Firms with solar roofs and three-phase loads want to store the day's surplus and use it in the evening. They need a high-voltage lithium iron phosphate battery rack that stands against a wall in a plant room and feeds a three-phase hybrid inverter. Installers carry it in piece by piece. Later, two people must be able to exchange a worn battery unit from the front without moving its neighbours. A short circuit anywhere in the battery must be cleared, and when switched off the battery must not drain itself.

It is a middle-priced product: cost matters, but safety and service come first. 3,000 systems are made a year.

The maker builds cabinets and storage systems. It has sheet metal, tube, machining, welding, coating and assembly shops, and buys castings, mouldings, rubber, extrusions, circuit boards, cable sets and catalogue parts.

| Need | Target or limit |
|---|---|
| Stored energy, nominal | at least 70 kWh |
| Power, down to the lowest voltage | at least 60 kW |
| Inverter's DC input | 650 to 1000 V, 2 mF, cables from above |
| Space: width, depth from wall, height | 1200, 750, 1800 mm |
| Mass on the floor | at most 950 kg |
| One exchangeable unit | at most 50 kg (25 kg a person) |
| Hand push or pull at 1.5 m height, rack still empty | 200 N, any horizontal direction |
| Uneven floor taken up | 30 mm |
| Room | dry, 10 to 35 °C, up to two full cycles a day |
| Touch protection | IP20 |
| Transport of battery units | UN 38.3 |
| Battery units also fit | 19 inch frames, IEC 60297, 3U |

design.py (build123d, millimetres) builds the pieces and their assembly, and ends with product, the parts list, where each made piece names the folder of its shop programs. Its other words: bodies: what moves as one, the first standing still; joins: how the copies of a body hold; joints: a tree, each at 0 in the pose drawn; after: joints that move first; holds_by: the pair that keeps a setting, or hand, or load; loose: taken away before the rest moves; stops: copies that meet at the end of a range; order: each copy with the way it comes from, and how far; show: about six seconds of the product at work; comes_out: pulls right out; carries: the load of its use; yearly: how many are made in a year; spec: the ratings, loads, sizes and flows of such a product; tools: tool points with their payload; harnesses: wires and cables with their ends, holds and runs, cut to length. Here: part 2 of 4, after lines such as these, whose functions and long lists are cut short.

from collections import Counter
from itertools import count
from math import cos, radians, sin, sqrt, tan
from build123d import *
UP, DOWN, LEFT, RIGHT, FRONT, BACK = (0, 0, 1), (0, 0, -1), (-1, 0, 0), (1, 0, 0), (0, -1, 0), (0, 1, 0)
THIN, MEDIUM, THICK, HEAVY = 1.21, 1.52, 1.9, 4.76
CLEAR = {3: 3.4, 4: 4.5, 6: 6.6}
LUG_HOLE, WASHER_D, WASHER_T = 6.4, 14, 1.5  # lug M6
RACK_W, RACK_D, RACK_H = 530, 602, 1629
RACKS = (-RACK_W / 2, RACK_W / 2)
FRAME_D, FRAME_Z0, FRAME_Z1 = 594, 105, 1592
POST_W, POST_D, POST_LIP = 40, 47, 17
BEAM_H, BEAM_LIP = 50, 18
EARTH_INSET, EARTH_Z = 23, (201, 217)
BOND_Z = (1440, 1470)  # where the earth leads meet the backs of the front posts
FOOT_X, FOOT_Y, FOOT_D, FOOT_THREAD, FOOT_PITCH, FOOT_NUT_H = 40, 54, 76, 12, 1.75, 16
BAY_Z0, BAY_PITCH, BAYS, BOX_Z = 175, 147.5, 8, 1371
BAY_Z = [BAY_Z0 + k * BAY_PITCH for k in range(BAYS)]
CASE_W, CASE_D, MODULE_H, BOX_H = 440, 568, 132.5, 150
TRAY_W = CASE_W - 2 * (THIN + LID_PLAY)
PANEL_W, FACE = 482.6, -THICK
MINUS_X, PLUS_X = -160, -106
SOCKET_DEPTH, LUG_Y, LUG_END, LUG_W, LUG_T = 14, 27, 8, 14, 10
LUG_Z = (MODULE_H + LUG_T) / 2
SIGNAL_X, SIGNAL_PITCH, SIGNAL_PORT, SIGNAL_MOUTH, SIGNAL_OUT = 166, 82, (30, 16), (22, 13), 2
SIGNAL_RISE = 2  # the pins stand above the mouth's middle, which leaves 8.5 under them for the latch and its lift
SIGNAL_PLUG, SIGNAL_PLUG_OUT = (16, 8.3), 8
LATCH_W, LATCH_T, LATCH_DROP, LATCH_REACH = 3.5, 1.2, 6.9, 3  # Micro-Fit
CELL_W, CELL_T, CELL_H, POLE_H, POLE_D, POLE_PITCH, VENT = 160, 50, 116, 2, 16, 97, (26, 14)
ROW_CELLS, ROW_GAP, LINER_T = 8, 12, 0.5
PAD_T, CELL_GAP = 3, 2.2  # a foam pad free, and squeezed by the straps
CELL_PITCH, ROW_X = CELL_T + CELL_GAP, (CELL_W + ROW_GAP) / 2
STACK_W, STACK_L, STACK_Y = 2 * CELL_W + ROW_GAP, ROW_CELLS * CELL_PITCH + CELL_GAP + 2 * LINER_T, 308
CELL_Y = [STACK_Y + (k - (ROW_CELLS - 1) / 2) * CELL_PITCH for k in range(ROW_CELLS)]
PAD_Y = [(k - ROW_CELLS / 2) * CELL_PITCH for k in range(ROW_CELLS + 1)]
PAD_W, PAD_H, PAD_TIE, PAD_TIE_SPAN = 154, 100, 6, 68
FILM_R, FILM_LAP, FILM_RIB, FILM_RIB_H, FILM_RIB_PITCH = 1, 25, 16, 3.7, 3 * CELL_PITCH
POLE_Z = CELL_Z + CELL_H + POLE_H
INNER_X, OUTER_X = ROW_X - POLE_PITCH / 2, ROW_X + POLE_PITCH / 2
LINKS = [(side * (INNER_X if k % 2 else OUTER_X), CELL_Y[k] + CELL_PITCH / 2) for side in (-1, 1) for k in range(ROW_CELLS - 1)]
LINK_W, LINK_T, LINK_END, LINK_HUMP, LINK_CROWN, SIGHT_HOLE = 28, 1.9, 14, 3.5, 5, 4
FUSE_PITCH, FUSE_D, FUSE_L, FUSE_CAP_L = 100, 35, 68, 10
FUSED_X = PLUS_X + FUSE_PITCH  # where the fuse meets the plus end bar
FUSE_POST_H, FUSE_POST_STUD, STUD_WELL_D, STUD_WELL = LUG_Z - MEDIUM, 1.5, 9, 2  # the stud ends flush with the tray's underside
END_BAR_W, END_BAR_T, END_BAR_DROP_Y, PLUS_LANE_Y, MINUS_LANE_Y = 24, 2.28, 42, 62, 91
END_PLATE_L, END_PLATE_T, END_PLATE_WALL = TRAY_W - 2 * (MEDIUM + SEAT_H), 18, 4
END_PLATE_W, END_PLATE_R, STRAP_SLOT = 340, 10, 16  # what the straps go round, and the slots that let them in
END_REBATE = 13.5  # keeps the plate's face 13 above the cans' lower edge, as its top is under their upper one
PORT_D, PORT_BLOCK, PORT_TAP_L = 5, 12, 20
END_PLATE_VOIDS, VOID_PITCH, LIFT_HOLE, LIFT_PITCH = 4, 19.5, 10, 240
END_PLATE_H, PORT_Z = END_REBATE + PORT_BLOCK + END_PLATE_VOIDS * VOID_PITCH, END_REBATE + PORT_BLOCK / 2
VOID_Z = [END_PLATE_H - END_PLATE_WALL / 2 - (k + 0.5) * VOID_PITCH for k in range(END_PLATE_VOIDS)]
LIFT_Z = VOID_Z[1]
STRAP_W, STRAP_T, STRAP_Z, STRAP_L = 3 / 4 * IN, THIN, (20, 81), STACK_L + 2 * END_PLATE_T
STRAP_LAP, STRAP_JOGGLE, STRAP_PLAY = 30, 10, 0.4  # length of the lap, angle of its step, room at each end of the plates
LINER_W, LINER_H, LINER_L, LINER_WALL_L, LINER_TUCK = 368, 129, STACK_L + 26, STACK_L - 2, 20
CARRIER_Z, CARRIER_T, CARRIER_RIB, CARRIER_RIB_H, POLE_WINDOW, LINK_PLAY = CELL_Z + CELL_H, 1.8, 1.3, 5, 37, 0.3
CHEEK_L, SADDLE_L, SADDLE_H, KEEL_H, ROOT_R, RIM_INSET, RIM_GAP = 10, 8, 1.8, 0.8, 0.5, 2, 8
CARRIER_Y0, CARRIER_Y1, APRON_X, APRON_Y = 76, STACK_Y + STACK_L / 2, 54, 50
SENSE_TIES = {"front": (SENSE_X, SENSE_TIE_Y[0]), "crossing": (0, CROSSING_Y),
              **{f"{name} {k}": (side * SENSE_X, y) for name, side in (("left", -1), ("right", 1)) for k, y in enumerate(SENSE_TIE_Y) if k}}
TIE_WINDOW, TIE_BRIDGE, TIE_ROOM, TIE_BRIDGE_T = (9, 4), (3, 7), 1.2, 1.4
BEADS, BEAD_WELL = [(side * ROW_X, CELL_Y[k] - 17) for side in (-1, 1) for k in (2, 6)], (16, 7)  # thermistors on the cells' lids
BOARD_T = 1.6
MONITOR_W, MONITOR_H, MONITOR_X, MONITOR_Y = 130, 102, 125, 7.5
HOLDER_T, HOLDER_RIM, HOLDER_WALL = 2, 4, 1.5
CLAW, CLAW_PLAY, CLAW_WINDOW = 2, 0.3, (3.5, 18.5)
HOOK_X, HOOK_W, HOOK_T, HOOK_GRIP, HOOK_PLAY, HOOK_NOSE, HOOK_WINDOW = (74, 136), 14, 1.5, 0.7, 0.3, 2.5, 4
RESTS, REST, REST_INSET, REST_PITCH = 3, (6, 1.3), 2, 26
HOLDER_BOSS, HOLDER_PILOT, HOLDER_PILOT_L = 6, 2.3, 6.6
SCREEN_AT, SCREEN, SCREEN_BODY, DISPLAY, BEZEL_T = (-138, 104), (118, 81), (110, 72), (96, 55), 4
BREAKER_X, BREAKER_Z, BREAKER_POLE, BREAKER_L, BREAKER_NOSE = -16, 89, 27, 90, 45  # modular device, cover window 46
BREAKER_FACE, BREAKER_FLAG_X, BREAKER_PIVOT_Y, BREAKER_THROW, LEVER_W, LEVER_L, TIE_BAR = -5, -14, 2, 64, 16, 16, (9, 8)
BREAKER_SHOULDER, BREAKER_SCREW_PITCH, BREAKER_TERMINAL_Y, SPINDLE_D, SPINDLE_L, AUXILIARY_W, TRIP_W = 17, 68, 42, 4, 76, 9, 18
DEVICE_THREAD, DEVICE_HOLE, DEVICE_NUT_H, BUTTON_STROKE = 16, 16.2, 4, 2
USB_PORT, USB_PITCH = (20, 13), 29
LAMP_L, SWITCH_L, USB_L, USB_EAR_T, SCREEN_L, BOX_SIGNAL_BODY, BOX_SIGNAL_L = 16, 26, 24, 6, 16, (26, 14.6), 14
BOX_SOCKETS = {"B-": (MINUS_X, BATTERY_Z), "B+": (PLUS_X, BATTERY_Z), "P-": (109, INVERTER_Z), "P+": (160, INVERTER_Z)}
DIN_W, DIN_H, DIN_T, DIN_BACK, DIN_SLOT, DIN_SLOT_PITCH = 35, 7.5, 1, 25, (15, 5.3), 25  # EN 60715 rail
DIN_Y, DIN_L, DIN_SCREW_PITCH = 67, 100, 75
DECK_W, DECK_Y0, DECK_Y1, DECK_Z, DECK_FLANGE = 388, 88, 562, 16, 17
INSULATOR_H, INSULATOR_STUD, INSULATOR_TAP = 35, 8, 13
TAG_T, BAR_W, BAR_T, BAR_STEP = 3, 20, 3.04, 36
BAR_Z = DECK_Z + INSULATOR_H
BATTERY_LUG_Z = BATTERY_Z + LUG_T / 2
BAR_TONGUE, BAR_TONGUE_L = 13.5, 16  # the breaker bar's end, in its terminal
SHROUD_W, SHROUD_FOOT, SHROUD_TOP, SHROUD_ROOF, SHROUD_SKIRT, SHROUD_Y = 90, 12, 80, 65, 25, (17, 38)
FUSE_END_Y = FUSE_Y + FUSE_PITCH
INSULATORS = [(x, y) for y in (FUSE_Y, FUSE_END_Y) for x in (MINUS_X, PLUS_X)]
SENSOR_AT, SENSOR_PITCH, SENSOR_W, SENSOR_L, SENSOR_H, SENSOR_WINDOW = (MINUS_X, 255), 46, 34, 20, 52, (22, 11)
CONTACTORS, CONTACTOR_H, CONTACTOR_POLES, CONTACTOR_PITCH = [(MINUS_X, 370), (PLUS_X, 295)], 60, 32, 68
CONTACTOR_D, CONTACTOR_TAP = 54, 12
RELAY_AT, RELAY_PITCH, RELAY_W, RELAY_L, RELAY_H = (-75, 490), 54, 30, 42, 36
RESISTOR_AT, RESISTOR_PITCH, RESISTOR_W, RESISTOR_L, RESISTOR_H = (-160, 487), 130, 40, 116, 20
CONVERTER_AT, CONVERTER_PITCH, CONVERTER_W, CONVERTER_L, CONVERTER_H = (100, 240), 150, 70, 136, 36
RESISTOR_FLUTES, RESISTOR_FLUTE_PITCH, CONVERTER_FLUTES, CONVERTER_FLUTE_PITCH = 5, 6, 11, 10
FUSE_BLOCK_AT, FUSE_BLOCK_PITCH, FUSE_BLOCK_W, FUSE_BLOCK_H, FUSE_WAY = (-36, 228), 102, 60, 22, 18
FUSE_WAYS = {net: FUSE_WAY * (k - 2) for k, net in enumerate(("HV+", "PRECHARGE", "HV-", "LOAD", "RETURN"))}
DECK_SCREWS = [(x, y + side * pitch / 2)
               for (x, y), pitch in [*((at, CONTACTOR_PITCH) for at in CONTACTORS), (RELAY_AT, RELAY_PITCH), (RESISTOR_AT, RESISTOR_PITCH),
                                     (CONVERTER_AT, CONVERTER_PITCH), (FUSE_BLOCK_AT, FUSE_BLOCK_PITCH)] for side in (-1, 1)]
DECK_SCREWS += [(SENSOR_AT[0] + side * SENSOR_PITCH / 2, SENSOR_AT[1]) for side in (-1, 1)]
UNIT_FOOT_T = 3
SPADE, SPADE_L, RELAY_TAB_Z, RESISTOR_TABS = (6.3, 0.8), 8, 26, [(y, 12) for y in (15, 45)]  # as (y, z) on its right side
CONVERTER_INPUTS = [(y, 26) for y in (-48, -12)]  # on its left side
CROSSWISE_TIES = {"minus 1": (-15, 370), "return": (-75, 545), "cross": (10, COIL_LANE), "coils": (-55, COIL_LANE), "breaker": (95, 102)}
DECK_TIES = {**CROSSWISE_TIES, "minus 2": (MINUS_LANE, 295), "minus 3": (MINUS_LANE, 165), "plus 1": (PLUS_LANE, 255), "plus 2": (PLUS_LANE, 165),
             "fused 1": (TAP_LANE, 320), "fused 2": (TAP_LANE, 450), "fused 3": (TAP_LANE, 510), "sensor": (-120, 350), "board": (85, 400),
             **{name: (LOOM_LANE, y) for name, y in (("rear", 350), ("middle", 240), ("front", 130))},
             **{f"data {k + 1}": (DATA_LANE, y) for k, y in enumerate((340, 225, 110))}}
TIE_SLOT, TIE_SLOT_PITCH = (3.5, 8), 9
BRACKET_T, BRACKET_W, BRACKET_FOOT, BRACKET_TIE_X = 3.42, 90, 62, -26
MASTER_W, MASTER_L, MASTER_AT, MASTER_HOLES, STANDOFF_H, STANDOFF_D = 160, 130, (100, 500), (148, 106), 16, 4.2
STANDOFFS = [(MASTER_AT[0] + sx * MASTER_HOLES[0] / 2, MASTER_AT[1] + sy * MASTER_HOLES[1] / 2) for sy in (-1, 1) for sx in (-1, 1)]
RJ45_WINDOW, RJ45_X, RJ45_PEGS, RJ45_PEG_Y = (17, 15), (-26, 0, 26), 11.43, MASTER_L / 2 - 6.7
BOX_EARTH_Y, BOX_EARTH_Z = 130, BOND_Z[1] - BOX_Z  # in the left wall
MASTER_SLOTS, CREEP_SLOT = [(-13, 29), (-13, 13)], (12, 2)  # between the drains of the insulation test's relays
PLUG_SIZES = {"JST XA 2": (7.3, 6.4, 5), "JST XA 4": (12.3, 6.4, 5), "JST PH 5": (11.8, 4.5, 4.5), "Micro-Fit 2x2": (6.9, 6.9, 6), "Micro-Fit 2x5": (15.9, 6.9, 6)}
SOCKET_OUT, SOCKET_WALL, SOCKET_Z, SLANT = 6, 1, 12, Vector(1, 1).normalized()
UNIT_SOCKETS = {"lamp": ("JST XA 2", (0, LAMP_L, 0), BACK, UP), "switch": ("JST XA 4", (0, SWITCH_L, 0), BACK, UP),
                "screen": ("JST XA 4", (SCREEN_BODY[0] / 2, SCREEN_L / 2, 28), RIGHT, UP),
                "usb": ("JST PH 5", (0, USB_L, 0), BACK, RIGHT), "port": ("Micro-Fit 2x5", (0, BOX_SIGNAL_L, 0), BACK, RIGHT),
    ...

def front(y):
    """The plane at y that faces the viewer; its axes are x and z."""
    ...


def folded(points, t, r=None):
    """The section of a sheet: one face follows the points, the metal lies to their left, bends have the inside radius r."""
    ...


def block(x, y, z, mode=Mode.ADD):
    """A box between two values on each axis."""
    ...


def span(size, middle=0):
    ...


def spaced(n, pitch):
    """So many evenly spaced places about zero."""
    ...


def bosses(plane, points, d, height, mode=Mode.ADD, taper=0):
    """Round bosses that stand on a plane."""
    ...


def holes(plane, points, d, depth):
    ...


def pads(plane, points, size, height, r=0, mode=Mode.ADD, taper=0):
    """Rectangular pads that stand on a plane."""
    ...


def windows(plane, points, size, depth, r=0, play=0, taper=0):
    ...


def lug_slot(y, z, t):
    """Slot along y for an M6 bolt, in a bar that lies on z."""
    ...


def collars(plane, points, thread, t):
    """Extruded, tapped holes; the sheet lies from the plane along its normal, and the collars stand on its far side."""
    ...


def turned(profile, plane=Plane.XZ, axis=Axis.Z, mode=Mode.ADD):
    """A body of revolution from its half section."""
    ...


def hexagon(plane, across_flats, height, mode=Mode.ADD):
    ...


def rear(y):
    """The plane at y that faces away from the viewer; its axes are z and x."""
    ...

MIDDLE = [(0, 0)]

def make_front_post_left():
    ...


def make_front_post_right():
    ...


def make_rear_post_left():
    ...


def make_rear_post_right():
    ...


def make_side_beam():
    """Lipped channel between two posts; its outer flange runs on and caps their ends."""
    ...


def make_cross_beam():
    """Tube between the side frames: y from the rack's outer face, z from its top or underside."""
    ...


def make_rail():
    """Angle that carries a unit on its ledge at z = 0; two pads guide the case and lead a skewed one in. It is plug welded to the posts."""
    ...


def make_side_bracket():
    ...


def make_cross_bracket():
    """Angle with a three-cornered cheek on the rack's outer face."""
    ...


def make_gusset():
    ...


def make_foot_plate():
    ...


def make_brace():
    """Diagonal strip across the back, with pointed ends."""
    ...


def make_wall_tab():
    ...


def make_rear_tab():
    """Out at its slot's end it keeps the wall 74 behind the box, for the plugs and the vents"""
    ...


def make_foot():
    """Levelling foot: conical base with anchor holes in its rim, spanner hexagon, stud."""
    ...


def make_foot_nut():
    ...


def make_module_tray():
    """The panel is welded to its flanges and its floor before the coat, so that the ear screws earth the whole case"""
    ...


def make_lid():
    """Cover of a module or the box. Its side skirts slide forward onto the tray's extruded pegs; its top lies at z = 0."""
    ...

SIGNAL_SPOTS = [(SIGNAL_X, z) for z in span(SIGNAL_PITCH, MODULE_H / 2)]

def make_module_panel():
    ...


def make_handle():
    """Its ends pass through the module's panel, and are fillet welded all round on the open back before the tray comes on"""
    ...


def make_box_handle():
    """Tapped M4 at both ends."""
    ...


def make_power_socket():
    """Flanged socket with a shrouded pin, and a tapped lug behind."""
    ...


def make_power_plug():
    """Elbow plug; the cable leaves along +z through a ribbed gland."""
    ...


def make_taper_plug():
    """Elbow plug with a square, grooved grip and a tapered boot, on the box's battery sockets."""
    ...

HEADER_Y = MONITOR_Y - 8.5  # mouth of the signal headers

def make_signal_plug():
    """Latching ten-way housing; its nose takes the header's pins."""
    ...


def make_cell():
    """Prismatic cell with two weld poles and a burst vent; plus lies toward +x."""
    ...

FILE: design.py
def make_separator_pads():
    """Nine pads of microcellular PU foam across both rows, drawn free. Squeezed by 27 % they press with 0.17 MPa, 2.6 kN a row;
    the cells' tolerance gives 18 to 36 %, and 2 % of swelling 56 % and 6 kN.
    They stay joined by the limp ties of their die-cut strip, which is laid to and fro as the cells are stacked"""
    low, high = span(PAD_TIE_SPAN, CELL_H / 2)
    zigzag = []
    for k, y in enumerate(PAD_Y):
        zigzag += [(y + PAD_T / 2, low), (y + PAD_T / 2, high - PAD_T)] if k % 2 else [(y - PAD_T / 2, high - PAD_T), (y - PAD_T / 2, low)]
    zigzag[0], zigzag[-1] = (zigzag[0][0], CELL_H / 2), (zigzag[-1][0], CELL_H / 2)
    web = PAD_TIE_SPAN - 6 * PAD_T
    with BuildPart() as piece:
        extrude(Plane.YZ * folded(zigzag, PAD_T), PAD_TIE / 2, both=True)
        pads(Plane.XY.offset((CELL_H - web) / 2), [(0, y) for y in PAD_Y], (2 * ROW_X - PAD_W, PAD_T), web)
        pads(Plane.XY.offset((CELL_H - PAD_H) / 2), [(x, y) for x in (-ROW_X, ROW_X) for y in PAD_Y], (PAD_W, PAD_T), PAD_H)
    return piece.part


def make_end_insulator():
    """Band of film round the stack, as high as the cells: behind both end plates, and along both sides inside the straps, with a lap at the left.
    Two box ribs a side keep the straps off the cans, and give while the press shortens the stack."""
    x, y = STACK_W / 2 + LINER_T, STACK_L / 2
    right, flap, start = [], -x - 2 * LINER_T, y - CELL_GAP
    for middle in span(FILM_RIB_PITCH):
        near, far = span(FILM_RIB, middle)
        right += [(x, near), (x + FILM_RIB_H, near), (x + FILM_RIB_H, far), (x, far)]
    path = [(-x, start), *((-a, -b) for a, b in right), (-x, -y), (x, -y), *right, (x, y), (flap, y), (flap, start - FILM_LAP)]
    with BuildPart() as piece:
        extrude(folded(path, LINER_T, FILM_R), CELL_H, dir=(0, 0, 1))
    return piece.part


def end_plate_section():
    """Four like chambers over a screw port, on a leg at the outer face."""
    leg = END_PLATE_T - END_PLATE_WALL
    with BuildSketch() as section:
        Polygon((leg, 0), (END_PLATE_T, 0), (END_PLATE_T, END_PLATE_H), (0, END_PLATE_H), (0, END_REBATE), (leg, END_REBATE), align=None)
        fillet(section.vertices().sort_by_distance((leg, END_REBATE))[1:], 0.5)
        fillet(section.vertices().sort_by_distance((leg, END_REBATE))[0], 2)
        with Locations(*[(END_PLATE_T / 2, z) for z in VOID_Z]):
            RectangleRounded(END_PLATE_T - 2 * END_PLATE_WALL, VOID_PITCH - END_PLATE_WALL, 2, mode=Mode.SUBTRACT)
        with Locations((END_PLATE_T / 2, PORT_Z)):
            Circle(PORT_D / 2, mode=Mode.SUBTRACT)
    return section.sketch


STRAP_FLOORS = (STRAP_Z[0] + STRAP_W + 1 - MEDIUM, STRAP_Z[1] - 1 - MEDIUM)  # of the slots, above the plate's underside


def make_end_plate():
    """Hollow extrusion that stands on the floor as a cross member from wall to wall, tapped M6 at both ends; the stack presses on its face y = 0.
    Slots from below and from above let the straps in, and two holes take the lifting gripper."""
    with BuildPart() as piece:
        extrude(Plane.YZ * end_plate_section(), END_PLATE_L / 2, both=True)
        for floor, mouth in zip(STRAP_FLOORS, (0, END_PLATE_H)):
            with BuildSketch(Plane.XY.offset(floor)):
                Rectangle(END_PLATE_W + 2 * STRAP_SLOT, END_PLATE_T, align=(Align.CENTER, Align.MIN))
                RectangleRounded(END_PLATE_W, 2 * END_PLATE_T, END_PLATE_R, mode=Mode.SUBTRACT)
            extrude(amount=mouth - floor, mode=Mode.SUBTRACT)
        for side in (-1, 1):
            holes(Plane.YZ.offset(side * END_PLATE_L / 2), [(END_PLATE_T / 2, PORT_Z)], 6, -side * PORT_TAP_L)
        holes(front(END_PLATE_T), [(x, LIFT_Z) for x in span(LIFT_PITCH)], LIFT_HOLE, END_PLATE_WALL)
    return piece.part


def strap_path():
    """The band's inner face, clockwise from the end that lies inside its lap."""
    x, y, lap = END_PLATE_W / 2 + STRAP_PLAY, STRAP_L / 2, STRAP_LAP / 2
    step = -lap - 2
    return [(-x, -lap), (-x, y), (x, y), (x, -y), (-x, -y), (-x, step - STRAP_T / tan(radians(STRAP_JOGGLE))), (-x - STRAP_T, step), (-x - STRAP_T, lap)]


def make_strap():
    """Band with a laser-welded lap. The press bears on the plates between the two straps and holds the stack 2 short:
    one strap is slipped on from below, one from above, and the pads then draw them tight."""
    path = strap_path()
    middle = (END_PLATE_W / 2 + STRAP_PLAY, 0)
    with BuildPart() as piece:
        for half in ([*path[:3], middle], [middle, *path[3:]]):
            extrude(folded(half, STRAP_T, END_PLATE_R), STRAP_W, dir=(0, 0, 1))
    return piece.part


def make_liner():
    """The cells are bonded onto the open film, which is then wrapped round them: floor, walls between the end plates, and a cover whose flap laps the left wall.
    Its floor runs on under the plates, and its tongue lies between the end bars and the lid. Both ends stay open for vent gas."""
    half, flap, flat = LINER_W / 2, LINER_W / 2 + 2 * LINER_T, LINER_W - 4 * (FILM_R + LINER_T)
    with BuildPart() as piece:
        section = folded([(-half, LINER_H - 2), (-half, 0), (half, 0), (half, LINER_H), (-flap, LINER_H), (-flap, LINER_H - LINER_TUCK)], LINER_T, FILM_R)
        extrude(Plane.XZ * section, LINER_WALL_L / 2, both=True)
        for z in (0, LINER_H - LINER_T):
            pads(Plane.XY.offset(z), MIDDLE, (flat, LINER_L), LINER_T, r=4)
        block((MINUS_X - END_BAR_W / 2, APRON_X), (END_BAR_DROP_Y - STACK_Y, -LINER_L / 2), (LINER_H - LINER_T, LINER_H))
        fillet(piece.edges().filter_by(Axis.Z).group_by(Axis.Y)[0], 4)
    return piece.part


def make_busbar_carrier():
    """Tray on the cells, with windows for poles, vents and thermistors, and bridges for the sensing harness's ties.
    Two cheeks and a saddle locate each link by its hump, away from the welds. The apron lies between the end bars and the earthed end plate."""
    half, top, rib = STACK_W / 2, Plane.XY.offset(CARRIER_T), CARRIER_RIB
    cheeks, bar_edge = LINK_W + 2 * (LINK_PLAY + ROOT_R / 2) + rib, (END_BAR_W + ROOT_R + rib) / 2 + LINK_PLAY
    with BuildPart() as piece:
        with BuildSketch() as plate:
            Polygon((-half, APRON_Y), (APRON_X, APRON_Y), (APRON_X, CARRIER_Y0), (half, CARRIER_Y0), (half, CARRIER_Y1), (-half, CARRIER_Y1), align=None)
            fillet(plate.vertices(), 4)
            with Locations(*[(side * ROW_X, y) for side in (-1, 1) for y in CELL_Y]):
                SlotOverall(VENT[0] + 4, VENT[1] + 4, mode=Mode.SUBTRACT)
                with GridLocations(POLE_PITCH, 0, 2, 1):
                    Circle(POLE_WINDOW / 2, mode=Mode.SUBTRACT)
            with Locations(*BEADS):
                SlotOverall(*BEAD_WELL, mode=Mode.SUBTRACT)
            ties = [Pos(at) * Rot(Z=90 * (name == "crossing")) for name, at in SENSE_TIES.items()]
            with Locations(*ties):
                RectangleRounded(*TIE_WINDOW, 1, mode=Mode.SUBTRACT)
        extrude(amount=CARRIER_T)
        with BuildSketch(Plane.XY.offset(TIE_ROOM)):
            with Locations(*ties):
                Rectangle(*TIE_BRIDGE)
        extrude(amount=TIE_BRIDGE_T)
        # The keel lies between the rows of cells, and leads the melt along the tray
        pads(Plane.XY, [(0, STACK_Y)], (ROW_GAP - 1, STACK_L - RIM_GAP), -KEEL_H, r=3, taper=30)
        pads(top, LINKS, (rib, SADDLE_L), SADDLE_H, taper=1)
        pads(top, [(0, CELL_Y[-1])], (SADDLE_L, rib), SADDLE_H, taper=1)
        ribs = [([(x + dx, y) for x, y in LINKS for dx in span(cheeks)], (rib, CHEEK_L)),  # cheeks of the links
                ([(0, y) for y in span(cheeks, CELL_Y[-1])], (CHEEK_L, rib)),  # of the row bridge
                ([(-INNER_X + bar_edge, MINUS_LANE_Y), (INNER_X + bar_edge, PLUS_LANE_Y)], (rib, CHEEK_L)),  # of the end bars
                ([(-ROW_X, MINUS_LANE_Y + bar_edge), (0, PLUS_LANE_Y + bar_edge)], (LINK_W, rib)),
                ([(-ROW_X + END_BAR_W / 2, (PLUS_LANE_Y + MINUS_LANE_Y) / 2)], (POLE_PITCH, rib)),  # barrier between them
                ([(0, STACK_Y + ROW_GAP / 2)], (rib, STACK_L - 2 * CELL_PITCH - ROW_GAP)),  # and between the rows
                ([(x, STACK_Y) for x in span(STACK_W - 2 * RIM_INSET)], (rib, STACK_L - 2 * RIM_GAP)),  # rim
                ([(0, CARRIER_Y1 - RIM_INSET)], (STACK_W - 2 * RIM_GAP, rib))]
        with BuildSketch(top):
            for spots, size in ribs:
                with Locations(*spots):
                    Rectangle(*size)
        extrude(amount=CARRIER_RIB_H, taper=1)
        fillet(piece.edges(Select.LAST).group_by(Axis.Z)[0], ROOT_R)
    return piece.part


def link(pitch):
    """Bar from pole to pole along y, with an expansion hump and a sight hole over each weld."""
    end, crown = pitch / 2 + LINK_END, LINK_CROWN / 2
    with BuildPart() as piece:
        section = folded([(-end, 0), (-crown - LINK_HUMP, 0), (-crown, LINK_HUMP), (crown, LINK_HUMP), (crown + LINK_HUMP, 0), (end, 0)], LINK_T)
        extrude(Plane.YZ * section, LINK_W / 2, both=True)
        fillet(piece.edges().filter_by(Axis.Z), 3)
        holes(Plane.XY, [(0, y) for y in span(pitch)], SIGHT_HOLE, LINK_T)
    return piece.part


def make_cell_link():
    return link(CELL_PITCH)


def make_row_bridge():
    return link(2 * INNER_X)


def end_bar(reach, lane, lug_z):
    """From a bolt at x = 0 up, and along a lane to the front pole at x = reach."""
    half, knee, end = END_BAR_W / 2, END_BAR_DROP_Y + 4, CELL_Y[0] + LINK_END
    with BuildPart() as piece:
        section = folded([(LUG_Y - 9, lug_z), (END_BAR_DROP_Y, lug_z), (END_BAR_DROP_Y, POLE_Z), (knee, POLE_Z)], END_BAR_T)
        extrude(Plane.YZ * section, half, both=True)
        with BuildSketch(Plane.XY.offset(POLE_Z)) as plan:
            Polygon((-half, knee), (half, knee), (half, lane - half), (reach + half, lane - half), (reach + half, end),
                    (reach - half, end), (reach - half, lane + half), (-half, lane + half), align=None)
            fillet(plan.vertices().filter_by(lambda v: v.Y > knee + 1), 3)
        extrude(amount=END_BAR_T)
        lug_slot(LUG_Y, lug_z, END_BAR_T)
        holes(Plane.XY.offset(POLE_Z), [(reach, CELL_Y[0])], SIGHT_HOLE, END_BAR_T)
    return piece.part


def make_minus_end_bar():
    return end_bar(-INNER_X - MINUS_X, MINUS_LANE_Y, LUG_Z)


def make_plus_end_bar():
    return end_bar(INNER_X - FUSED_X, PLUS_LANE_Y, LUG_Z + TAG_T)


def fuse_link(axis_z):
    """Sand-filled fuse with bolted tags, along y; the origin lies under its first hole."""
    axis, (near, far) = [(0, axis_z)], span(FUSE_L, FUSE_PITCH / 2)
    pads(Plane.XY, [(0, FUSE_PITCH / 2)], (BAR_W + 2, FUSE_PITCH + BAR_W), TAG_T, r=3)
    bosses(front(far), axis, FUSE_D, FUSE_L)
    for y in (near + FUSE_CAP_L, far):
        bosses(front(y), axis, FUSE_D + 2, FUSE_CAP_L)


def make_module_fuse():
    """Lies on the plus socket's lug and on its insulator. Its tags are offset: unbolted, it slides over the lug and out from under the end bar."""
    with BuildPart() as piece:
        fuse_link((FUSE_D + TAG_T) / 2)
        lug_slot(0, 0, TAG_T)
        holes(Plane.XY, [(0, FUSE_PITCH)], LUG_HOLE, TAG_T)
    return piece.part


def standoff_insulator(height, stud):
    """Waisted post with a spanner hexagon, an insert above, and a stud that stands in a well below."""
    waist = Plane.XY.offset(height / 2)
    with BuildPart() as piece:
        turned([(0, 0), (13, 0), (13, 6), (10, 10), (10, height / 2), (0, height / 2)])
        hexagon(waist, 24, -5)
        mirror(about=waist)
        holes(Plane.XY, MIDDLE, STUD_WELL_D, STUD_WELL)
        bosses(Plane.XY.offset(-stud), MIDDLE, 6, stud + STUD_WELL)
        holes(Plane.XY.offset(height), MIDDLE, 6, -INSULATOR_TAP)
    return piece.part


def make_fuse_insulator():
    """Carries the joint of fuse and plus end bar, and takes the tool's push and torque to the floor."""
    return standoff_insulator(FUSE_POST_H, FUSE_POST_STUD)


# Snap hooks on the board's edges; each place has its x pointing outward and its z toward the cells
HOOKS = [Plane((x, 0, z), x_dir=(0, 0, side), z_dir=(0, 1, 0)).location for x in HOOK_X for side, z in zip((-1, 1), span(MONITOR_H, MODULE_H / 2))]
HOOKS += [Plane((MONITOR_X + MONITOR_W / 2, 0, z), x_dir=(1, 0, 0), z_dir=(0, 1, 0)).location for _, z in SIGNAL_SPOTS]
HOOK_Y = MONITOR_Y + BOARD_T + 0.1


def hook_window():
    """The room under a hook's barb, from the holder's front face."""
    with BuildPart() as room:
        pads(Plane.XY, [(HOOK_PLAY - HOOK_WINDOW / 2, 0)], (HOOK_WINDOW, HOOK_W + 2.4), HOOK_Y, r=ROOT_R, taper=1)
    return room.part


def hook():
    """An arm as thick as its barb, which has a lead-in of 1 in 2; the window thins it below."""
    back, edge = HOOK_PLAY + HOOK_T, -HOOK_GRIP - 0.15
    with BuildPart() as arm:
        pads(Plane.XY.offset(HOLDER_T), [((back - HOOK_GRIP) / 2, 0)], (back + HOOK_GRIP, HOOK_W), HOOK_Y + HOOK_NOSE - HOLDER_T, taper=1)
        with BuildSketch(Plane.XZ):
            Polygon((edge, HOOK_Y), (edge + HOOK_NOSE, HOOK_Y + 2 * HOOK_NOSE), (edge, HOOK_Y + 2 * HOOK_NOSE), align=None)
        extrude(amount=HOOK_W, both=True, mode=Mode.SUBTRACT)
    return arm.part


def claw_windows():
    """The room for the panel behind the left end of each collar."""
    with BuildPart() as rooms:
        spots = [(x + CLAW - (SIGNAL_PORT[0] + CLAW_WINDOW[0]) / 2, z) for x, z in SIGNAL_SPOTS]
        pads(front(HOLDER_T), spots, CLAW_WINDOW, HOLDER_T + THICK + CLAW_PLAY, r=0.8, taper=1)
        fillet(rooms.edges().group_by(Axis.Y)[0], ROOT_R)
    return rooms.part


def make_board_holder():
    """Insulating tray behind the panel; the board snaps onto its rests. Two collars frame the signal headers.
    Slid to the left, they claw over the panel and take the plugs' push; the screw keeps them there."""
    middle, floor, arm, room, claws = [(MODULE_H / 2, MONITOR_X)], rear(HOLDER_T), hook(), hook_window(), claw_windows()
    inside, rise = (MONITOR_H + 0.2, MONITOR_W + 0.2), MONITOR_Y - HOLDER_T
    with BuildPart() as piece:
        pads(rear(0), middle, (MONITOR_H + 2 * HOLDER_RIM, MONITOR_W + 2 * HOLDER_RIM), HOLDER_T, r=4)
        pads(floor, middle, [size + 2 * HOLDER_WALL for size in inside], HOOK_Y - HOLDER_T, r=2.3, taper=1)
        fillet(piece.edges(Select.LAST).group_by(Axis.Y)[0], ROOT_R)
        windows(floor, middle, inside, HOOK_Y - HOLDER_T, r=0.8, taper=-1)
        fillet(piece.edges(Select.LAST).group_by(Axis.Y)[0], ROOT_R)
        for place in HOOKS:
            windows(Plane(place).offset(HOLDER_T), MIDDLE, (6, HOOK_W + 4), HOOK_Y, taper=-1)
        with Locations(*HOOKS):
            add(arm)
        fillet(piece.edges(Select.LAST).group_by(Axis.Y)[0], ROOT_R)
        with Locations(*HOOKS):
            add(room, mode=Mode.SUBTRACT)
        pads(front(0), SIGNAL_SPOTS, SIGNAL_PORT, THICK + SIGNAL_OUT, r=1, taper=1)
        fillet(piece.edges(Select.LAST).group_by(Axis.Y)[-1], ROOT_R)
        add(claws, mode=Mode.SUBTRACT)
        windows(front(FACE - SIGNAL_OUT), SIGNAL_SPOTS, SIGNAL_MOUTH, FACE - SIGNAL_OUT - HOLDER_T, r=0.8, taper=-1)
        rests = [(MODULE_H / 2 + z, x) for x in span(MONITOR_W - 2 * REST_INSET, MONITOR_X) for z in spaced(RESTS, REST_PITCH)]
        screw = [(MODULE_H / 2, SIGNAL_X)]
        pads(floor, rests, REST, rise, taper=1)
        fillet(piece.edges(Select.LAST).group_by(Axis.Y)[0], ROOT_R)
        bosses(floor, screw, HOLDER_BOSS, rise, taper=1)
        fillet(piece.edges(Select.LAST).group_by(Axis.Y)[0], ROOT_R)
        holes(rear(0), screw, HOLDER_PILOT, HOLDER_PILOT_L)
    return piece.part


def make_monitoring_board():
    """Cell monitor and balancer; the two signal headers stand on its underside, toward the panel."""
    with BuildPart() as piece:
        pads(Plane.XY, MIDDLE, (MONITOR_W, MONITOR_H), BOARD_T, r=1)
    return piece.part


# ---------------------------------------------------------------- control box front

def barbs(width, height, length):
    """Sprung catches on both sides of a body of that width, which close behind the panel."""
    with BuildSketch() as catches:
        Polygon((width / 2 - 1, 0), (width / 2 + 0.8, 0), (width / 2, length), (width / 2 - 1, length), align=None)
        mirror(about=Plane.YZ)
    extrude(catches.sketch, height / 2, both=True)


def unit_socket(kind, proud=0):
    """The pocket in a bought unit that takes the loom's plug."""
    plug, at, out, row = UNIT_SOCKETS[kind]
    mouth, (*size, depth) = Plane(at, x_dir=row, z_dir=out), PLUG_SIZES[plug]
    if proud:
        pads(mouth, MIDDLE, [side + 2 * SOCKET_WALL for side in size], -proud)
    windows(mouth, MIDDLE, size, -depth, play=0.2)


def make_screen():
    with BuildPart() as piece:
        pads(front(FACE), MIDDLE, SCREEN, BEZEL_T, r=2)
        chamfer(piece.edges().group_by(Axis.Y)[0], 0.8)
        windows(front(FACE - BEZEL_T + 1.5), MIDDLE, DISPLAY, 1.5)
        pads(front(SCREEN_L), MIDDLE, SCREEN_BODY, SCREEN_L - FACE, r=1)
        barbs(SCREEN_BODY[0], 40, 6)
        unit_socket("screen")
    return piece.part


def make_screen_glass():
    with BuildPart() as piece:
        pads(front(FACE - BEZEL_T + 1.5), MIDDLE, DISPLAY, 1.1)
    return piece.part


BREAKER_POLES = (-BREAKER_POLE, 0, BREAKER_POLE)


def make_breaker():
    """Three poles lying on their side; the lower two come linked in series at the right. A shunt trip and an auxiliary contact lie below."""
    half, height = BREAKER_L / 2, 3 * BREAKER_POLE
    with BuildPart() as piece:
        block(span(BREAKER_L), (BREAKER_SHOULDER, DIN_Y + 5), span(height))
        block(span(BREAKER_NOSE), (BREAKER_FACE, BREAKER_SHOULDER), span(height))
        chamfer(piece.edges().filter_by(Axis.Z).group_by(Axis.Y)[0], 1)
        block(span(BREAKER_L), (BREAKER_SHOULDER, DIN_Y - 1), (-height / 2, -height / 2 - TRIP_W - AUXILIARY_W))
        block(span(DIN_W + 0.3), (DIN_Y, DIN_Y + DIN_T + 0.2), span(height), Mode.SUBTRACT)
        block(span(DIN_W - 3), (DIN_Y, DIN_Y + 5), span(height), Mode.SUBTRACT)
        # Seams between the poles, flag windows, and the handle's pockets and bearing
        windows(front(BREAKER_FACE), [(0, z) for z in span(BREAKER_POLE)], (BREAKER_NOSE, 0.6), -0.5)
        windows(front(BREAKER_FACE), [(BREAKER_FLAG_X, z) for z in BREAKER_POLES], (4, 8), -1)
        windows(front(BREAKER_FACE), [(0, z) for z in BREAKER_POLES], (20, LEVER_W + 1), -17)
        holes(Plane.XY.offset(-SPINDLE_L / 2), [(0, BREAKER_PIVOT_Y)], SPINDLE_D, SPINDLE_L)
        # Terminals, of which the middle left one is shut on the breaker bar, and the insulated link
        holes(front(BREAKER_SHOULDER), [(x, z) for x in span(BREAKER_SCREW_PITCH) for z in BREAKER_POLES], 9, -6)
        windows(Plane.YZ.offset(-half), [(BREAKER_TERMINAL_Y, z) for z in BREAKER_POLES], (14, 14), 4)
        windows(Plane.YZ.offset(-half), [(BREAKER_TERMINAL_Y, 0)], (BAR_T, 14), BAR_TONGUE_L + 2)
        windows(Plane.YZ.offset(half), [(BREAKER_TERMINAL_Y, BREAKER_POLE)], (14, 14), -4)
        pads(Plane.YZ.offset(half), [(BREAKER_TERMINAL_Y, -BREAKER_POLE / 2)], (16, BREAKER_POLE + 16), 10, r=3)
    return piece.part


def make_breaker_handle():
    """Three levers on one spindle under a tie bar, pointing to -y."""
    with BuildPart() as piece:
        block(span(TIE_BAR[0]), (-LEVER_L - TIE_BAR[1], -LEVER_L), span(3 * BREAKER_POLE - 1))
        fillet(piece.edges().filter_by(Axis.Z), 2)
        Cylinder((SPINDLE_D - 0.1) / 2, SPINDLE_L - 0.2)
        for z in BREAKER_POLES:
            bosses(Plane.XY.offset(z - LEVER_W / 2), MIDDLE, 18, LEVER_W)
            block(span(5), (-LEVER_L, 0), span(LEVER_W, z))
    return piece.part


def make_lamp():
    with BuildPart() as piece:
        bosses(front(FACE), MIDDLE, 20, 3)
        bosses(front(FACE), MIDDLE, 18.5, 10)
        fillet(piece.edges().sort_by(Axis.Y)[0], 2.5)
        bosses(front(LAMP_L), MIDDLE, DEVICE_THREAD, LAMP_L - FACE)
        unit_socket("lamp")
    return piece.part


def make_start_switch():
    with BuildPart() as piece:
        bosses(front(FACE), MIDDLE, 19, 2, taper=20)
        bosses(front(SWITCH_L), MIDDLE, DEVICE_THREAD, SWITCH_L - FACE)
        holes(front(8 + BUTTON_STROKE), MIDDLE, 12.1, 20)
        unit_socket("switch")
    return piece.part


def make_start_button():
    with BuildPart() as piece:
        bosses(front(8), MIDDLE, 12, 10 - FACE + BUTTON_STROKE)
        fillet(piece.edges().sort_by(Axis.Y)[0], 1)
    return piece.part


def make_device_nut():
    with BuildPart() as piece:
        hexagon(front(DEVICE_NUT_H), 19, DEVICE_NUT_H)
        holes(front(DEVICE_NUT_H), MIDDLE, DEVICE_THREAD, DEVICE_NUT_H)
    return piece.part


def make_usb_port():
    """USB-A socket with two tapped ears behind the panel."""
    with BuildPart() as piece:
        pads(front(USB_EAR_T), MIDDLE, (USB_PITCH + 8, USB_PORT[1]), USB_EAR_T, r=4)
        pads(front(USB_L), MIDDLE, USB_PORT, USB_L + 0.5 - FACE, r=1)
        windows(front(7), MIDDLE, (12.5, 5.1), 10)
        pads(front(7), [(0, 1)], (11, 1.8), 8.5)
        holes(front(USB_EAR_T), [(x, 0) for x in span(USB_PITCH)], 3, USB_EAR_T)
        unit_socket("usb")
    return piece.part


def make_signal_port():
    """Snap-in ten-way feed-through of the control box."""
    with BuildPart() as piece:
        pads(front(FACE), MIDDLE, SIGNAL_PORT, SIGNAL_OUT, r=1)
        pads(front(BOX_SIGNAL_L), MIDDLE, BOX_SIGNAL_BODY, BOX_SIGNAL_L - FACE)
        barbs(BOX_SIGNAL_BODY[0], 6, 6)
        windows(front(HEADER_Y), MIDDLE, SIGNAL_MOUTH, 5)
        block(span(2 * LATCH_W), (HEADER_Y, HEADER_Y + 2 * LATCH_REACH), (-SIGNAL_MOUTH[1] / 2, SIGNAL_RISE - SIGNAL_PLUG[1] / 2), Mode.SUBTRACT)
        unit_socket("port")
    return piece.part


# ---------------------------------------------------------------- inside the control box

def make_floor_plate():
    """Raised deck for the power parts, spot welded to the tray."""
    half, under = DECK_W / 2, DECK_Z - MEDIUM
    with BuildPart() as piece:
        section = folded([(-half - DECK_FLANGE, MEDIUM), (-half, MEDIUM), (-half, under), (half, under), (half, MEDIUM), (half + DECK_FLANGE, MEDIUM)], MEDIUM)
        extrude(front(DECK_Y1) * section, DECK_Y1 - DECK_Y0)
        collars(Plane.YX.offset(-DECK_Z), [(y, x) for x, y in INSULATORS], 6, MEDIUM)
        collars(Plane.YX.offset(-DECK_Z), [(y, x) for x, y in DECK_SCREWS], 4, MEDIUM)
        with BuildSketch(Plane.XY.offset(under)):
            with Locations(*[Pos(at) * Rot(Z=90 * (name in CROSSWISE_TIES)) for name, at in DECK_TIES.items()]):
                with GridLocations(TIE_SLOT_PITCH, 0, 2, 1):
                    RectangleRounded(*TIE_SLOT, 1)
        extrude(amount=MEDIUM, mode=Mode.SUBTRACT)
        holes(Plane.XY.offset(under), STANDOFFS, STANDOFF_D, MEDIUM)
    return piece.part


def make_breaker_bracket():
    back = DIN_Y + DIN_H + BRACKET_T
    with BuildPart() as piece:
        extrude(Plane.YZ * folded([(back - BRACKET_FOOT, MEDIUM), (back, MEDIUM), (back, BREAKER_Z + DIN_L / 2)], BRACKET_T), BRACKET_W / 2, both=True)
        fillet(piece.edges().filter_by(Axis.Y).group_by(Axis.Z)[-1] + piece.edges().filter_by(Axis.Z).group_by(Axis.Y)[0], 4)
        holes(front(back), [(0, z) for z in span(DIN_SCREW_PITCH, BREAKER_Z)], 4, BRACKET_T)
        slots = [(BRACKET_TIE_X, z) for z in span(TIE_SLOT_PITCH, BREAKER_Z + BREAKER_POLE)]
        windows(front(back), slots, TIE_SLOT[::-1], BRACKET_T, r=1)
    return piece.part


def make_din_rail():
    """EN 60715 hat rail 35 x 7.5, upright; the lips' front face lies at y = 0."""
    lip, web, back = DIN_W / 2, DIN_BACK / 2, DIN_H - DIN_T
    with BuildPart() as piece:
        section = folded([(-lip, 0), (-web, 0), (-web, back), (web, back), (web, 0), (lip, 0)], DIN_T, 0.5)
        extrude(section, DIN_L / 2, both=True)
        with BuildSketch(front(DIN_H)):
            with GridLocations(0, DIN_SLOT_PITCH, 1, DIN_L // DIN_SLOT_PITCH):
                SlotOverall(*DIN_SLOT, rotation=90)
        extrude(amount=DIN_T, mode=Mode.SUBTRACT)
    return piece.part


def make_insulator():
    return standoff_insulator(INSULATOR_H, INSULATOR_STUD)


def make_front_insulator():
    """Higher by the bar that lies under a fuse's rear tag."""
    return standoff_insulator(INSULATOR_H + BAR_T, INSULATOR_STUD)


def make_pole_shroud():
    """Film trough, stuck to the deck, that parts plus from minus as far as the fuses' rear bolts. Its two flaps roof the battery sockets' lugs,
    the only bare metal that stays live with the breaker off; they are bent up to reach the bolts."""
    (near, far), roof, foot = SHROUD_Y, SHROUD_W / 2, SHROUD_FOOT / 2
    flap = [(foot, DECK_Z), (foot, SHROUD_ROOF), (roof, SHROUD_ROOF), (roof, SHROUD_ROOF - SHROUD_SKIRT)]
    with BuildPart() as piece:
        extrude(front(FUSE_END_Y) * folded([(-foot, SHROUD_TOP), (-foot, DECK_Z), (foot, DECK_Z), (foot, SHROUD_TOP)], LINER_T, FILM_R), FUSE_END_Y - far)
        block(span(SHROUD_FOOT), (far, far + 4), (SHROUD_ROOF - 4, SHROUD_TOP), Mode.SUBTRACT)
        extrude(front(far) * folded([*((-x, z) for x, z in flap[::-1]), *flap], LINER_T, FILM_R), far - near)
    return piece.part


def make_fuse():
    with BuildPart() as piece:
        fuse_link(TAG_T / 2)
        holes(Plane.XY, [(0, 0), (0, FUSE_PITCH)], LUG_HOLE, TAG_T)
    return piece.part

def box_bar(pitch, rise):
    """Copper bar along y between two M6 bolts, the second one higher by rise."""
    end = BAR_W / 2
    with BuildPart() as piece:
        path = [(-end, 0), (pitch - BAR_STEP, 0), (pitch - BAR_STEP, rise), (pitch + end, rise)]
        extrude(Plane.YZ * folded(path, BAR_T), BAR_W / 2, both=True)
        ends = piece.edges().filter_by(Axis.Z).group_by(Axis.Y)
        fillet(ends[0] + ends[-1], 3)
        holes(Plane.XY, MIDDLE, LUG_HOLE, BAR_T)
        lug_slot(pitch, rise, BAR_T)
    return piece.part


CONTACTOR_Z = DECK_Z + CONTACTOR_H


def make_breaker_bar():
    """Copper bar from the B+ lug, on which its origin lies, up and across into the breaker's middle terminal."""
    half, back, rise = BAR_W / 2, BREAKER_TERMINAL_Y + BAR_T / 2 - LUG_Y, BREAKER_Z - BATTERY_LUG_Z
    mouth = BREAKER_X - BREAKER_L / 2 - PLUS_X
    with BuildPart() as piece:
        extrude(Plane.YZ * folded([(-half, 0), (back, 0), (back, rise)], BAR_T), half, both=True)
        block((-half, mouth - 3), (back - BAR_T, back), span(BAR_W, rise))
        block((0, mouth + BAR_TONGUE_L), (back - BAR_T, back), span(BAR_TONGUE, rise))
        fillet(piece.edges().filter_by(Axis.Y).filter_by(lambda edge: edge.center().Z > rise / 2), 1.5)
        fillet(piece.edges().filter_by(Axis.Z).group_by(Axis.Y)[0], 3)
        lug_slot(0, 0, BAR_T)
    return piece.part


def make_minus_contactor_bar():
    return box_bar(CONTACTORS[0][1] - CONTACTOR_POLES / 2 - FUSE_END_Y, CONTACTOR_Z - BAR_Z)


def make_plus_contactor_bar():
    return box_bar(CONTACTORS[1][1] - CONTACTOR_POLES / 2 - FUSE_END_Y, CONTACTOR_Z - BAR_Z)


def unit_foot(width, pitch):
    """The flange by which a bought unit is screwed to the floor plate."""
    pads(Plane.XY, MIDDLE, (width, pitch + 12), UNIT_FOOT_T, r=5)
    holes(Plane.XY, [(0, y) for y in span(pitch)], CLEAR[4], UNIT_FOOT_T)


def make_contactor():
    """Sealed can with a barrier between its two tapped poles."""
    poles, can = [(0, y) for y in span(CONTACTOR_POLES)], CONTACTOR_H - 3
    with BuildPart() as piece:
        unit_foot(24, CONTACTOR_PITCH)
        bosses(Plane.XY, MIDDLE, CONTACTOR_D, can)
        fillet(piece.edges().sort_by(Axis.Z)[-1], 2)
        bosses(Plane.XY.offset(can), poles, WASHER_D, CONTACTOR_H - can)
        pads(Plane.XY.offset(can), MIDDLE, (44, 3), 15)
        holes(Plane.XY.offset(CONTACTOR_H), poles, 6, -CONTACTOR_TAP)
        unit_socket("contactor", SOCKET_OUT)
    return piece.part


def make_current_sensor():
    """Hall sensor round the minus bar, which passes along x without touching it."""
    with BuildPart() as piece:
        unit_foot(SENSOR_L, SENSOR_PITCH)
        pads(Plane.XY, MIDDLE, (SENSOR_L, SENSOR_W), SENSOR_H)
        fillet(piece.edges().filter_by(Axis.X).group_by(Axis.Z)[-1], 4)
        windows(Plane.YZ.offset(-SENSOR_L / 2), [(0, INSULATOR_H + BAR_T / 2)], SENSOR_WINDOW, SENSOR_L, r=1)
        unit_socket("sensor")
    return piece.part


def make_precharge_relay():
    with BuildPart() as piece:
        unit_foot(20, RELAY_PITCH)
        pads(Plane.XY, MIDDLE, (RELAY_W, RELAY_L), RELAY_H, r=2)
        pads(Plane.YZ.offset(-RELAY_W / 2 - SPADE_L), [(0, RELAY_TAB_Z)], SPADE, RELAY_W + 2 * SPADE_L)
        unit_socket("relay")
    return piece.part


def make_precharge_resistor():
    with BuildPart() as piece:
        unit_foot(RESISTOR_W, RESISTOR_PITCH)
        pads(Plane.XY, MIDDLE, (RESISTOR_W, RESISTOR_L), RESISTOR_H)
        windows(Plane.XY.offset(RESISTOR_H), [(x, 0) for x in spaced(RESISTOR_FLUTES, RESISTOR_FLUTE_PITCH)], (3, RESISTOR_L), -2)
        pads(Plane.YZ.offset(RESISTOR_W / 2), RESISTOR_TABS, SPADE, SPADE_L)
    return piece.part


def make_converter():
    with BuildPart() as piece:
        unit_foot(CONVERTER_W, CONVERTER_PITCH)
        pads(Plane.XY, MIDDLE, (CONVERTER_W, CONVERTER_L), CONVERTER_H, r=2)
        windows(Plane.XY.offset(CONVERTER_H), [(0, y) for y in spaced(CONVERTER_FLUTES, CONVERTER_FLUTE_PITCH)], (50, 4), -1)
        holes(Plane.YZ.offset(-CONVERTER_W / 2), CONVERTER_INPUTS, 4, 3)
        unit_socket("converter")
    return piece.part


def make_fuse_block():
    """Covered five-pole holder for 10 x 38 fuses, with its terminals on top; combs join the inputs of the first two and of the last two."""
    with BuildPart() as piece:
        unit_foot(36, FUSE_BLOCK_PITCH)
        pads(Plane.XY, MIDDLE, (FUSE_BLOCK_W, len(FUSE_WAYS) * FUSE_WAY), FUSE_BLOCK_H)
        pads(Plane.XY, [(0, y) for y in FUSE_WAYS.values()], (42, 14), FUSE_BLOCK_H + 8, r=2)
    return piece.part


def make_master_board():
    """String controller with voltage, current and insulation measurement, and the coil drivers."""
    with BuildPart() as piece:
        pads(Plane.XY, MIDDLE, (MASTER_W, MASTER_L), BOARD_T, r=2)
        holes(Plane.XY, [(x, y) for x in span(MASTER_HOLES[0]) for y in span(MASTER_HOLES[1])], 3.2, BOARD_T)
        holes(Plane.XY, [(x, RJ45_PEG_Y) for middle in RJ45_X for x in span(RJ45_PEGS, middle)], 3.2, BOARD_T)
        with BuildSketch():
            with Locations(*MASTER_SLOTS):
                SlotOverall(*CREEP_SLOT)
        extrude(amount=BOARD_T, mode=Mode.SUBTRACT)
    return piece.part


def make_standoff():
    with BuildPart() as piece:
        bosses(Plane.XY, MIDDLE, STANDOFF_D, STANDOFF_H)
        holes(Plane.XY, MIDDLE, 3, STANDOFF_H)
    return piece.part


# ---------------------------------------------------------------- screws

def make_round_screw(d, length, head_d, head_h, rim, crown_d, key=0):
    """Pan, button or cap screw, with a hexagon socket for that key or else a cross recess."""
    with BuildPart() as piece:
        shoulder = ((0.65 * head_d + 0.35 * crown_d) / 2, (rim + head_h) / 2)
        turned([(0, -length), (d / 2, -length), (d / 2, 0), (head_d / 2, 0), (head_d / 2, rim), shoulder, (crown_d / 2, head_h), (0, head_h)])
        if key:
            hexagon(Plane.XY.offset(head_h), key, -0.6 * head_h, Mode.SUBTRACT)
        else:
            for size in ((d, d / 4), (d / 4, d)):
                windows(Plane.XY.offset(head_h), MIDDLE, size, -0.6 * head_h)
    return piece.part


def make_stack_screw():
    """ISO 7380-2 M6 x 16."""
    with BuildPart() as piece:
        add(make_round_screw(6, 16, 10.5, 3.3, 1.2, 5, 4))
        bosses(Plane.XY, MIDDLE, 13.6, 1.2)
    return piece.part


def make_hex_bolt(length):
    """ISO 4017 M6."""
    with BuildPart() as piece:
        hexagon(Plane.XY, 10, 4)
        bosses(Plane.XY, MIDDLE, 6, -length)
    return piece.part


def make_sems_bolt(length):
    """ISO 4017 M6 with a captive DIN 6796 conical washer, which is pressed flat on z = 0."""
    with BuildPart() as piece:
        with Locations((0, 0, WASHER_T)):
            add(make_hex_bolt(length))
        bosses(Plane.XY, MIDDLE, WASHER_D, WASHER_T)
    return piece.part


# ---------------------------------------------------------------- places

def facing(point, z, x=None):
    """The place at a point whose z, and x if given, point these ways."""
    return Location(Plane(point, x_dir=x, z_dir=z))


# Units in the order of the string: down the right rack, up the left one, then the control box
MODULES = [Vector(RACKS[1], 0, z) for z in BAY_Z[::-1]] + [Vector(RACKS[0], 0, z) for z in BAY_Z]
BOX = Vector(RACKS[1], 0, BOX_Z)
UNITS = [(at, MODULE_H) for at in MODULES] + [(BOX, BOX_H)]
LAST = len(MODULES)

# Each outer face of a frame with the way into the rack
SIDES = [(x - way * RACK_W / 2, way) for x in RACKS for way in (1, -1)]
ENDS = [(0, 1), (FRAME_D, -1)]
LEVELS = [(FRAME_Z0, 1), (FRAME_Z1, -1)]
QUARTERS = [(sy, sz) for _, sy in ENDS for _, sz in LEVELS]
CORNERS = [(x, sx, y, sy) for x, sx in SIDES for y, sy in ENDS]
FEET = [(x + sx * FOOT_X, y + sy * FOOT_Y, 0) for x, sx, y, sy in CORNERS]
SIDE_BRACKETS = [facing((x + sx * POST_W / 2, y + sy * POST_D, z + sz * BEAM_H), (0, 0, sz), (sy * sz, 0, 0)) for x, sx, y, sy in CORNERS for z, sz in LEVELS]
CROSS_BEAMS = [facing((x, y, z), (0, 0, sz), (sy * sz, 0, 0)) for x in RACKS for y, sy in ENDS for z, sz in LEVELS]
WALL_TABS = [Pos(side * RACK_W, FRAME_D / 2, FRAME_Z1) * Rot(Z=side * 90) for side in (-1, 1)]
REAR_TABS = [Pos(x, RACK_D, FRAME_Z1) * Rot(Z=180) for x in RACKS]


def on_box(spot, y=0):
    return BOX + (spot[0], y, spot[1])


# Sockets with the way that their plugs point: 1 up, -1 down
MINUS = [(at + (MINUS_X, 0, MODULE_H / 2), -1 if at.X > 0 else 1) for at in MODULES] + [(on_box(BOX_SOCKETS["P-"]), 1), (on_box(BOX_SOCKETS["B-"]), -1)]
PLUS = [(at + (PLUS_X, 0, MODULE_H / 2), 1 if at.X > 0 else -1) for at in MODULES] + [(on_box(BOX_SOCKETS["P+"]), 1), (on_box(BOX_SOCKETS["B+"]), -1)]


def signal_port(module, upper):
    x, z = SIGNAL_SPOTS[upper]
    return MODULES[module - 1] + (x, 0, z + SIGNAL_RISE)


RING_T, TAP_RING_T = 2, 0.8  # cable lugs under screw heads
# The earth leads' bolts, with the way that each faces; a hand reaches them through the empty bay
EARTH_POINTS = [(BOX + (-TRAY_W / 2, BOX_EARTH_Y, BOX_EARTH_Z), LEFT), (Vector(EARTH_INSET, POST_D, BOND_Z[1]), BACK),
                *((Vector(x, POST_D, BOND_Z[0]), BACK) for x in (-EARTH_INSET, EARTH_INSET))]
SITE_EARTH = (RACK_W - EARTH_INSET, FRAME_D - POST_D, EARTH_Z[0])

if __name__ == "__main__":
    front_left, front_right, rear_left, rear_right = make_front_post_left(), make_front_post_right(), make_rear_post_left(), make_rear_post_right()
    side_beam, cross_beam, rail, brace, wall_tab, rear_tab = make_side_beam(), make_cross_beam(), make_rail(), make_brace(), make_wall_tab(), make_rear_tab()
    side_bracket, cross_bracket, gusset, foot_plate = make_side_bracket(), make_cross_bracket(), make_gusset(), make_foot_plate()
    foot, foot_nut, handle, box_handle = make_foot(), make_foot_nut(), make_handle(), make_box_handle()
    module_tray, module_panel, lid = make_module_tray(), make_module_panel(), make_lid()
    socket, plug, taper_plug, signal_plug = make_power_socket(), make_power_plug(), make_taper_plug(), make_signal_plug()
    cell, separator_pads, end_plate, strap, liner = make_cell(), make_separator_pads(), make_end_plate(), make_strap(), make_liner()
    carrier, cell_link, row_bridge = make_busbar_carrier(), make_cell_link(), make_row_bridge()
    minus_end_bar, plus_end_bar, module_fuse, end_insulator = make_minus_end_bar(), make_plus_end_bar(), make_module_fuse(), make_end_insulator()
    board_holder, monitoring_board, fuse_insulator = make_board_holder(), make_monitoring_board(), make_fuse_insulator()
    lamp, device_nut, standoff = make_lamp(), make_device_nut(), make_standoff()
    insulator, front_insulator, fuse, contactor = make_insulator(), make_front_insulator(), make_fuse(), make_contactor()
    short_bolt, terminal_bolt, long_bolt = make_hex_bolt(12), make_sems_bolt(12), make_sems_bolt(16)
    bracket_screw, stack_screw = make_round_screw(6, 10, 10.5, 3.3, 0.5, 5, 4), make_stack_screw()
    lid_screw, handle_screw = make_round_screw(3, 6, 5.7, 1.65, 0.3, 2.6, 2), make_round_screw(4, 10, 7, 4, 3.6, 6.3, 3)
    ear_screw, deck_screw = make_round_screw(6, 12, 12, 4.6, 2, 7.3), make_round_screw(4, 8, 8, 3.1, 1.4, 4.9)
    small_screw, holder_screw = make_round_screw(3, 6, 5.6, 2.4, 1, 3.4), make_round_screw(2.9, 8, 5.6, 2.4, 1, 3.4)
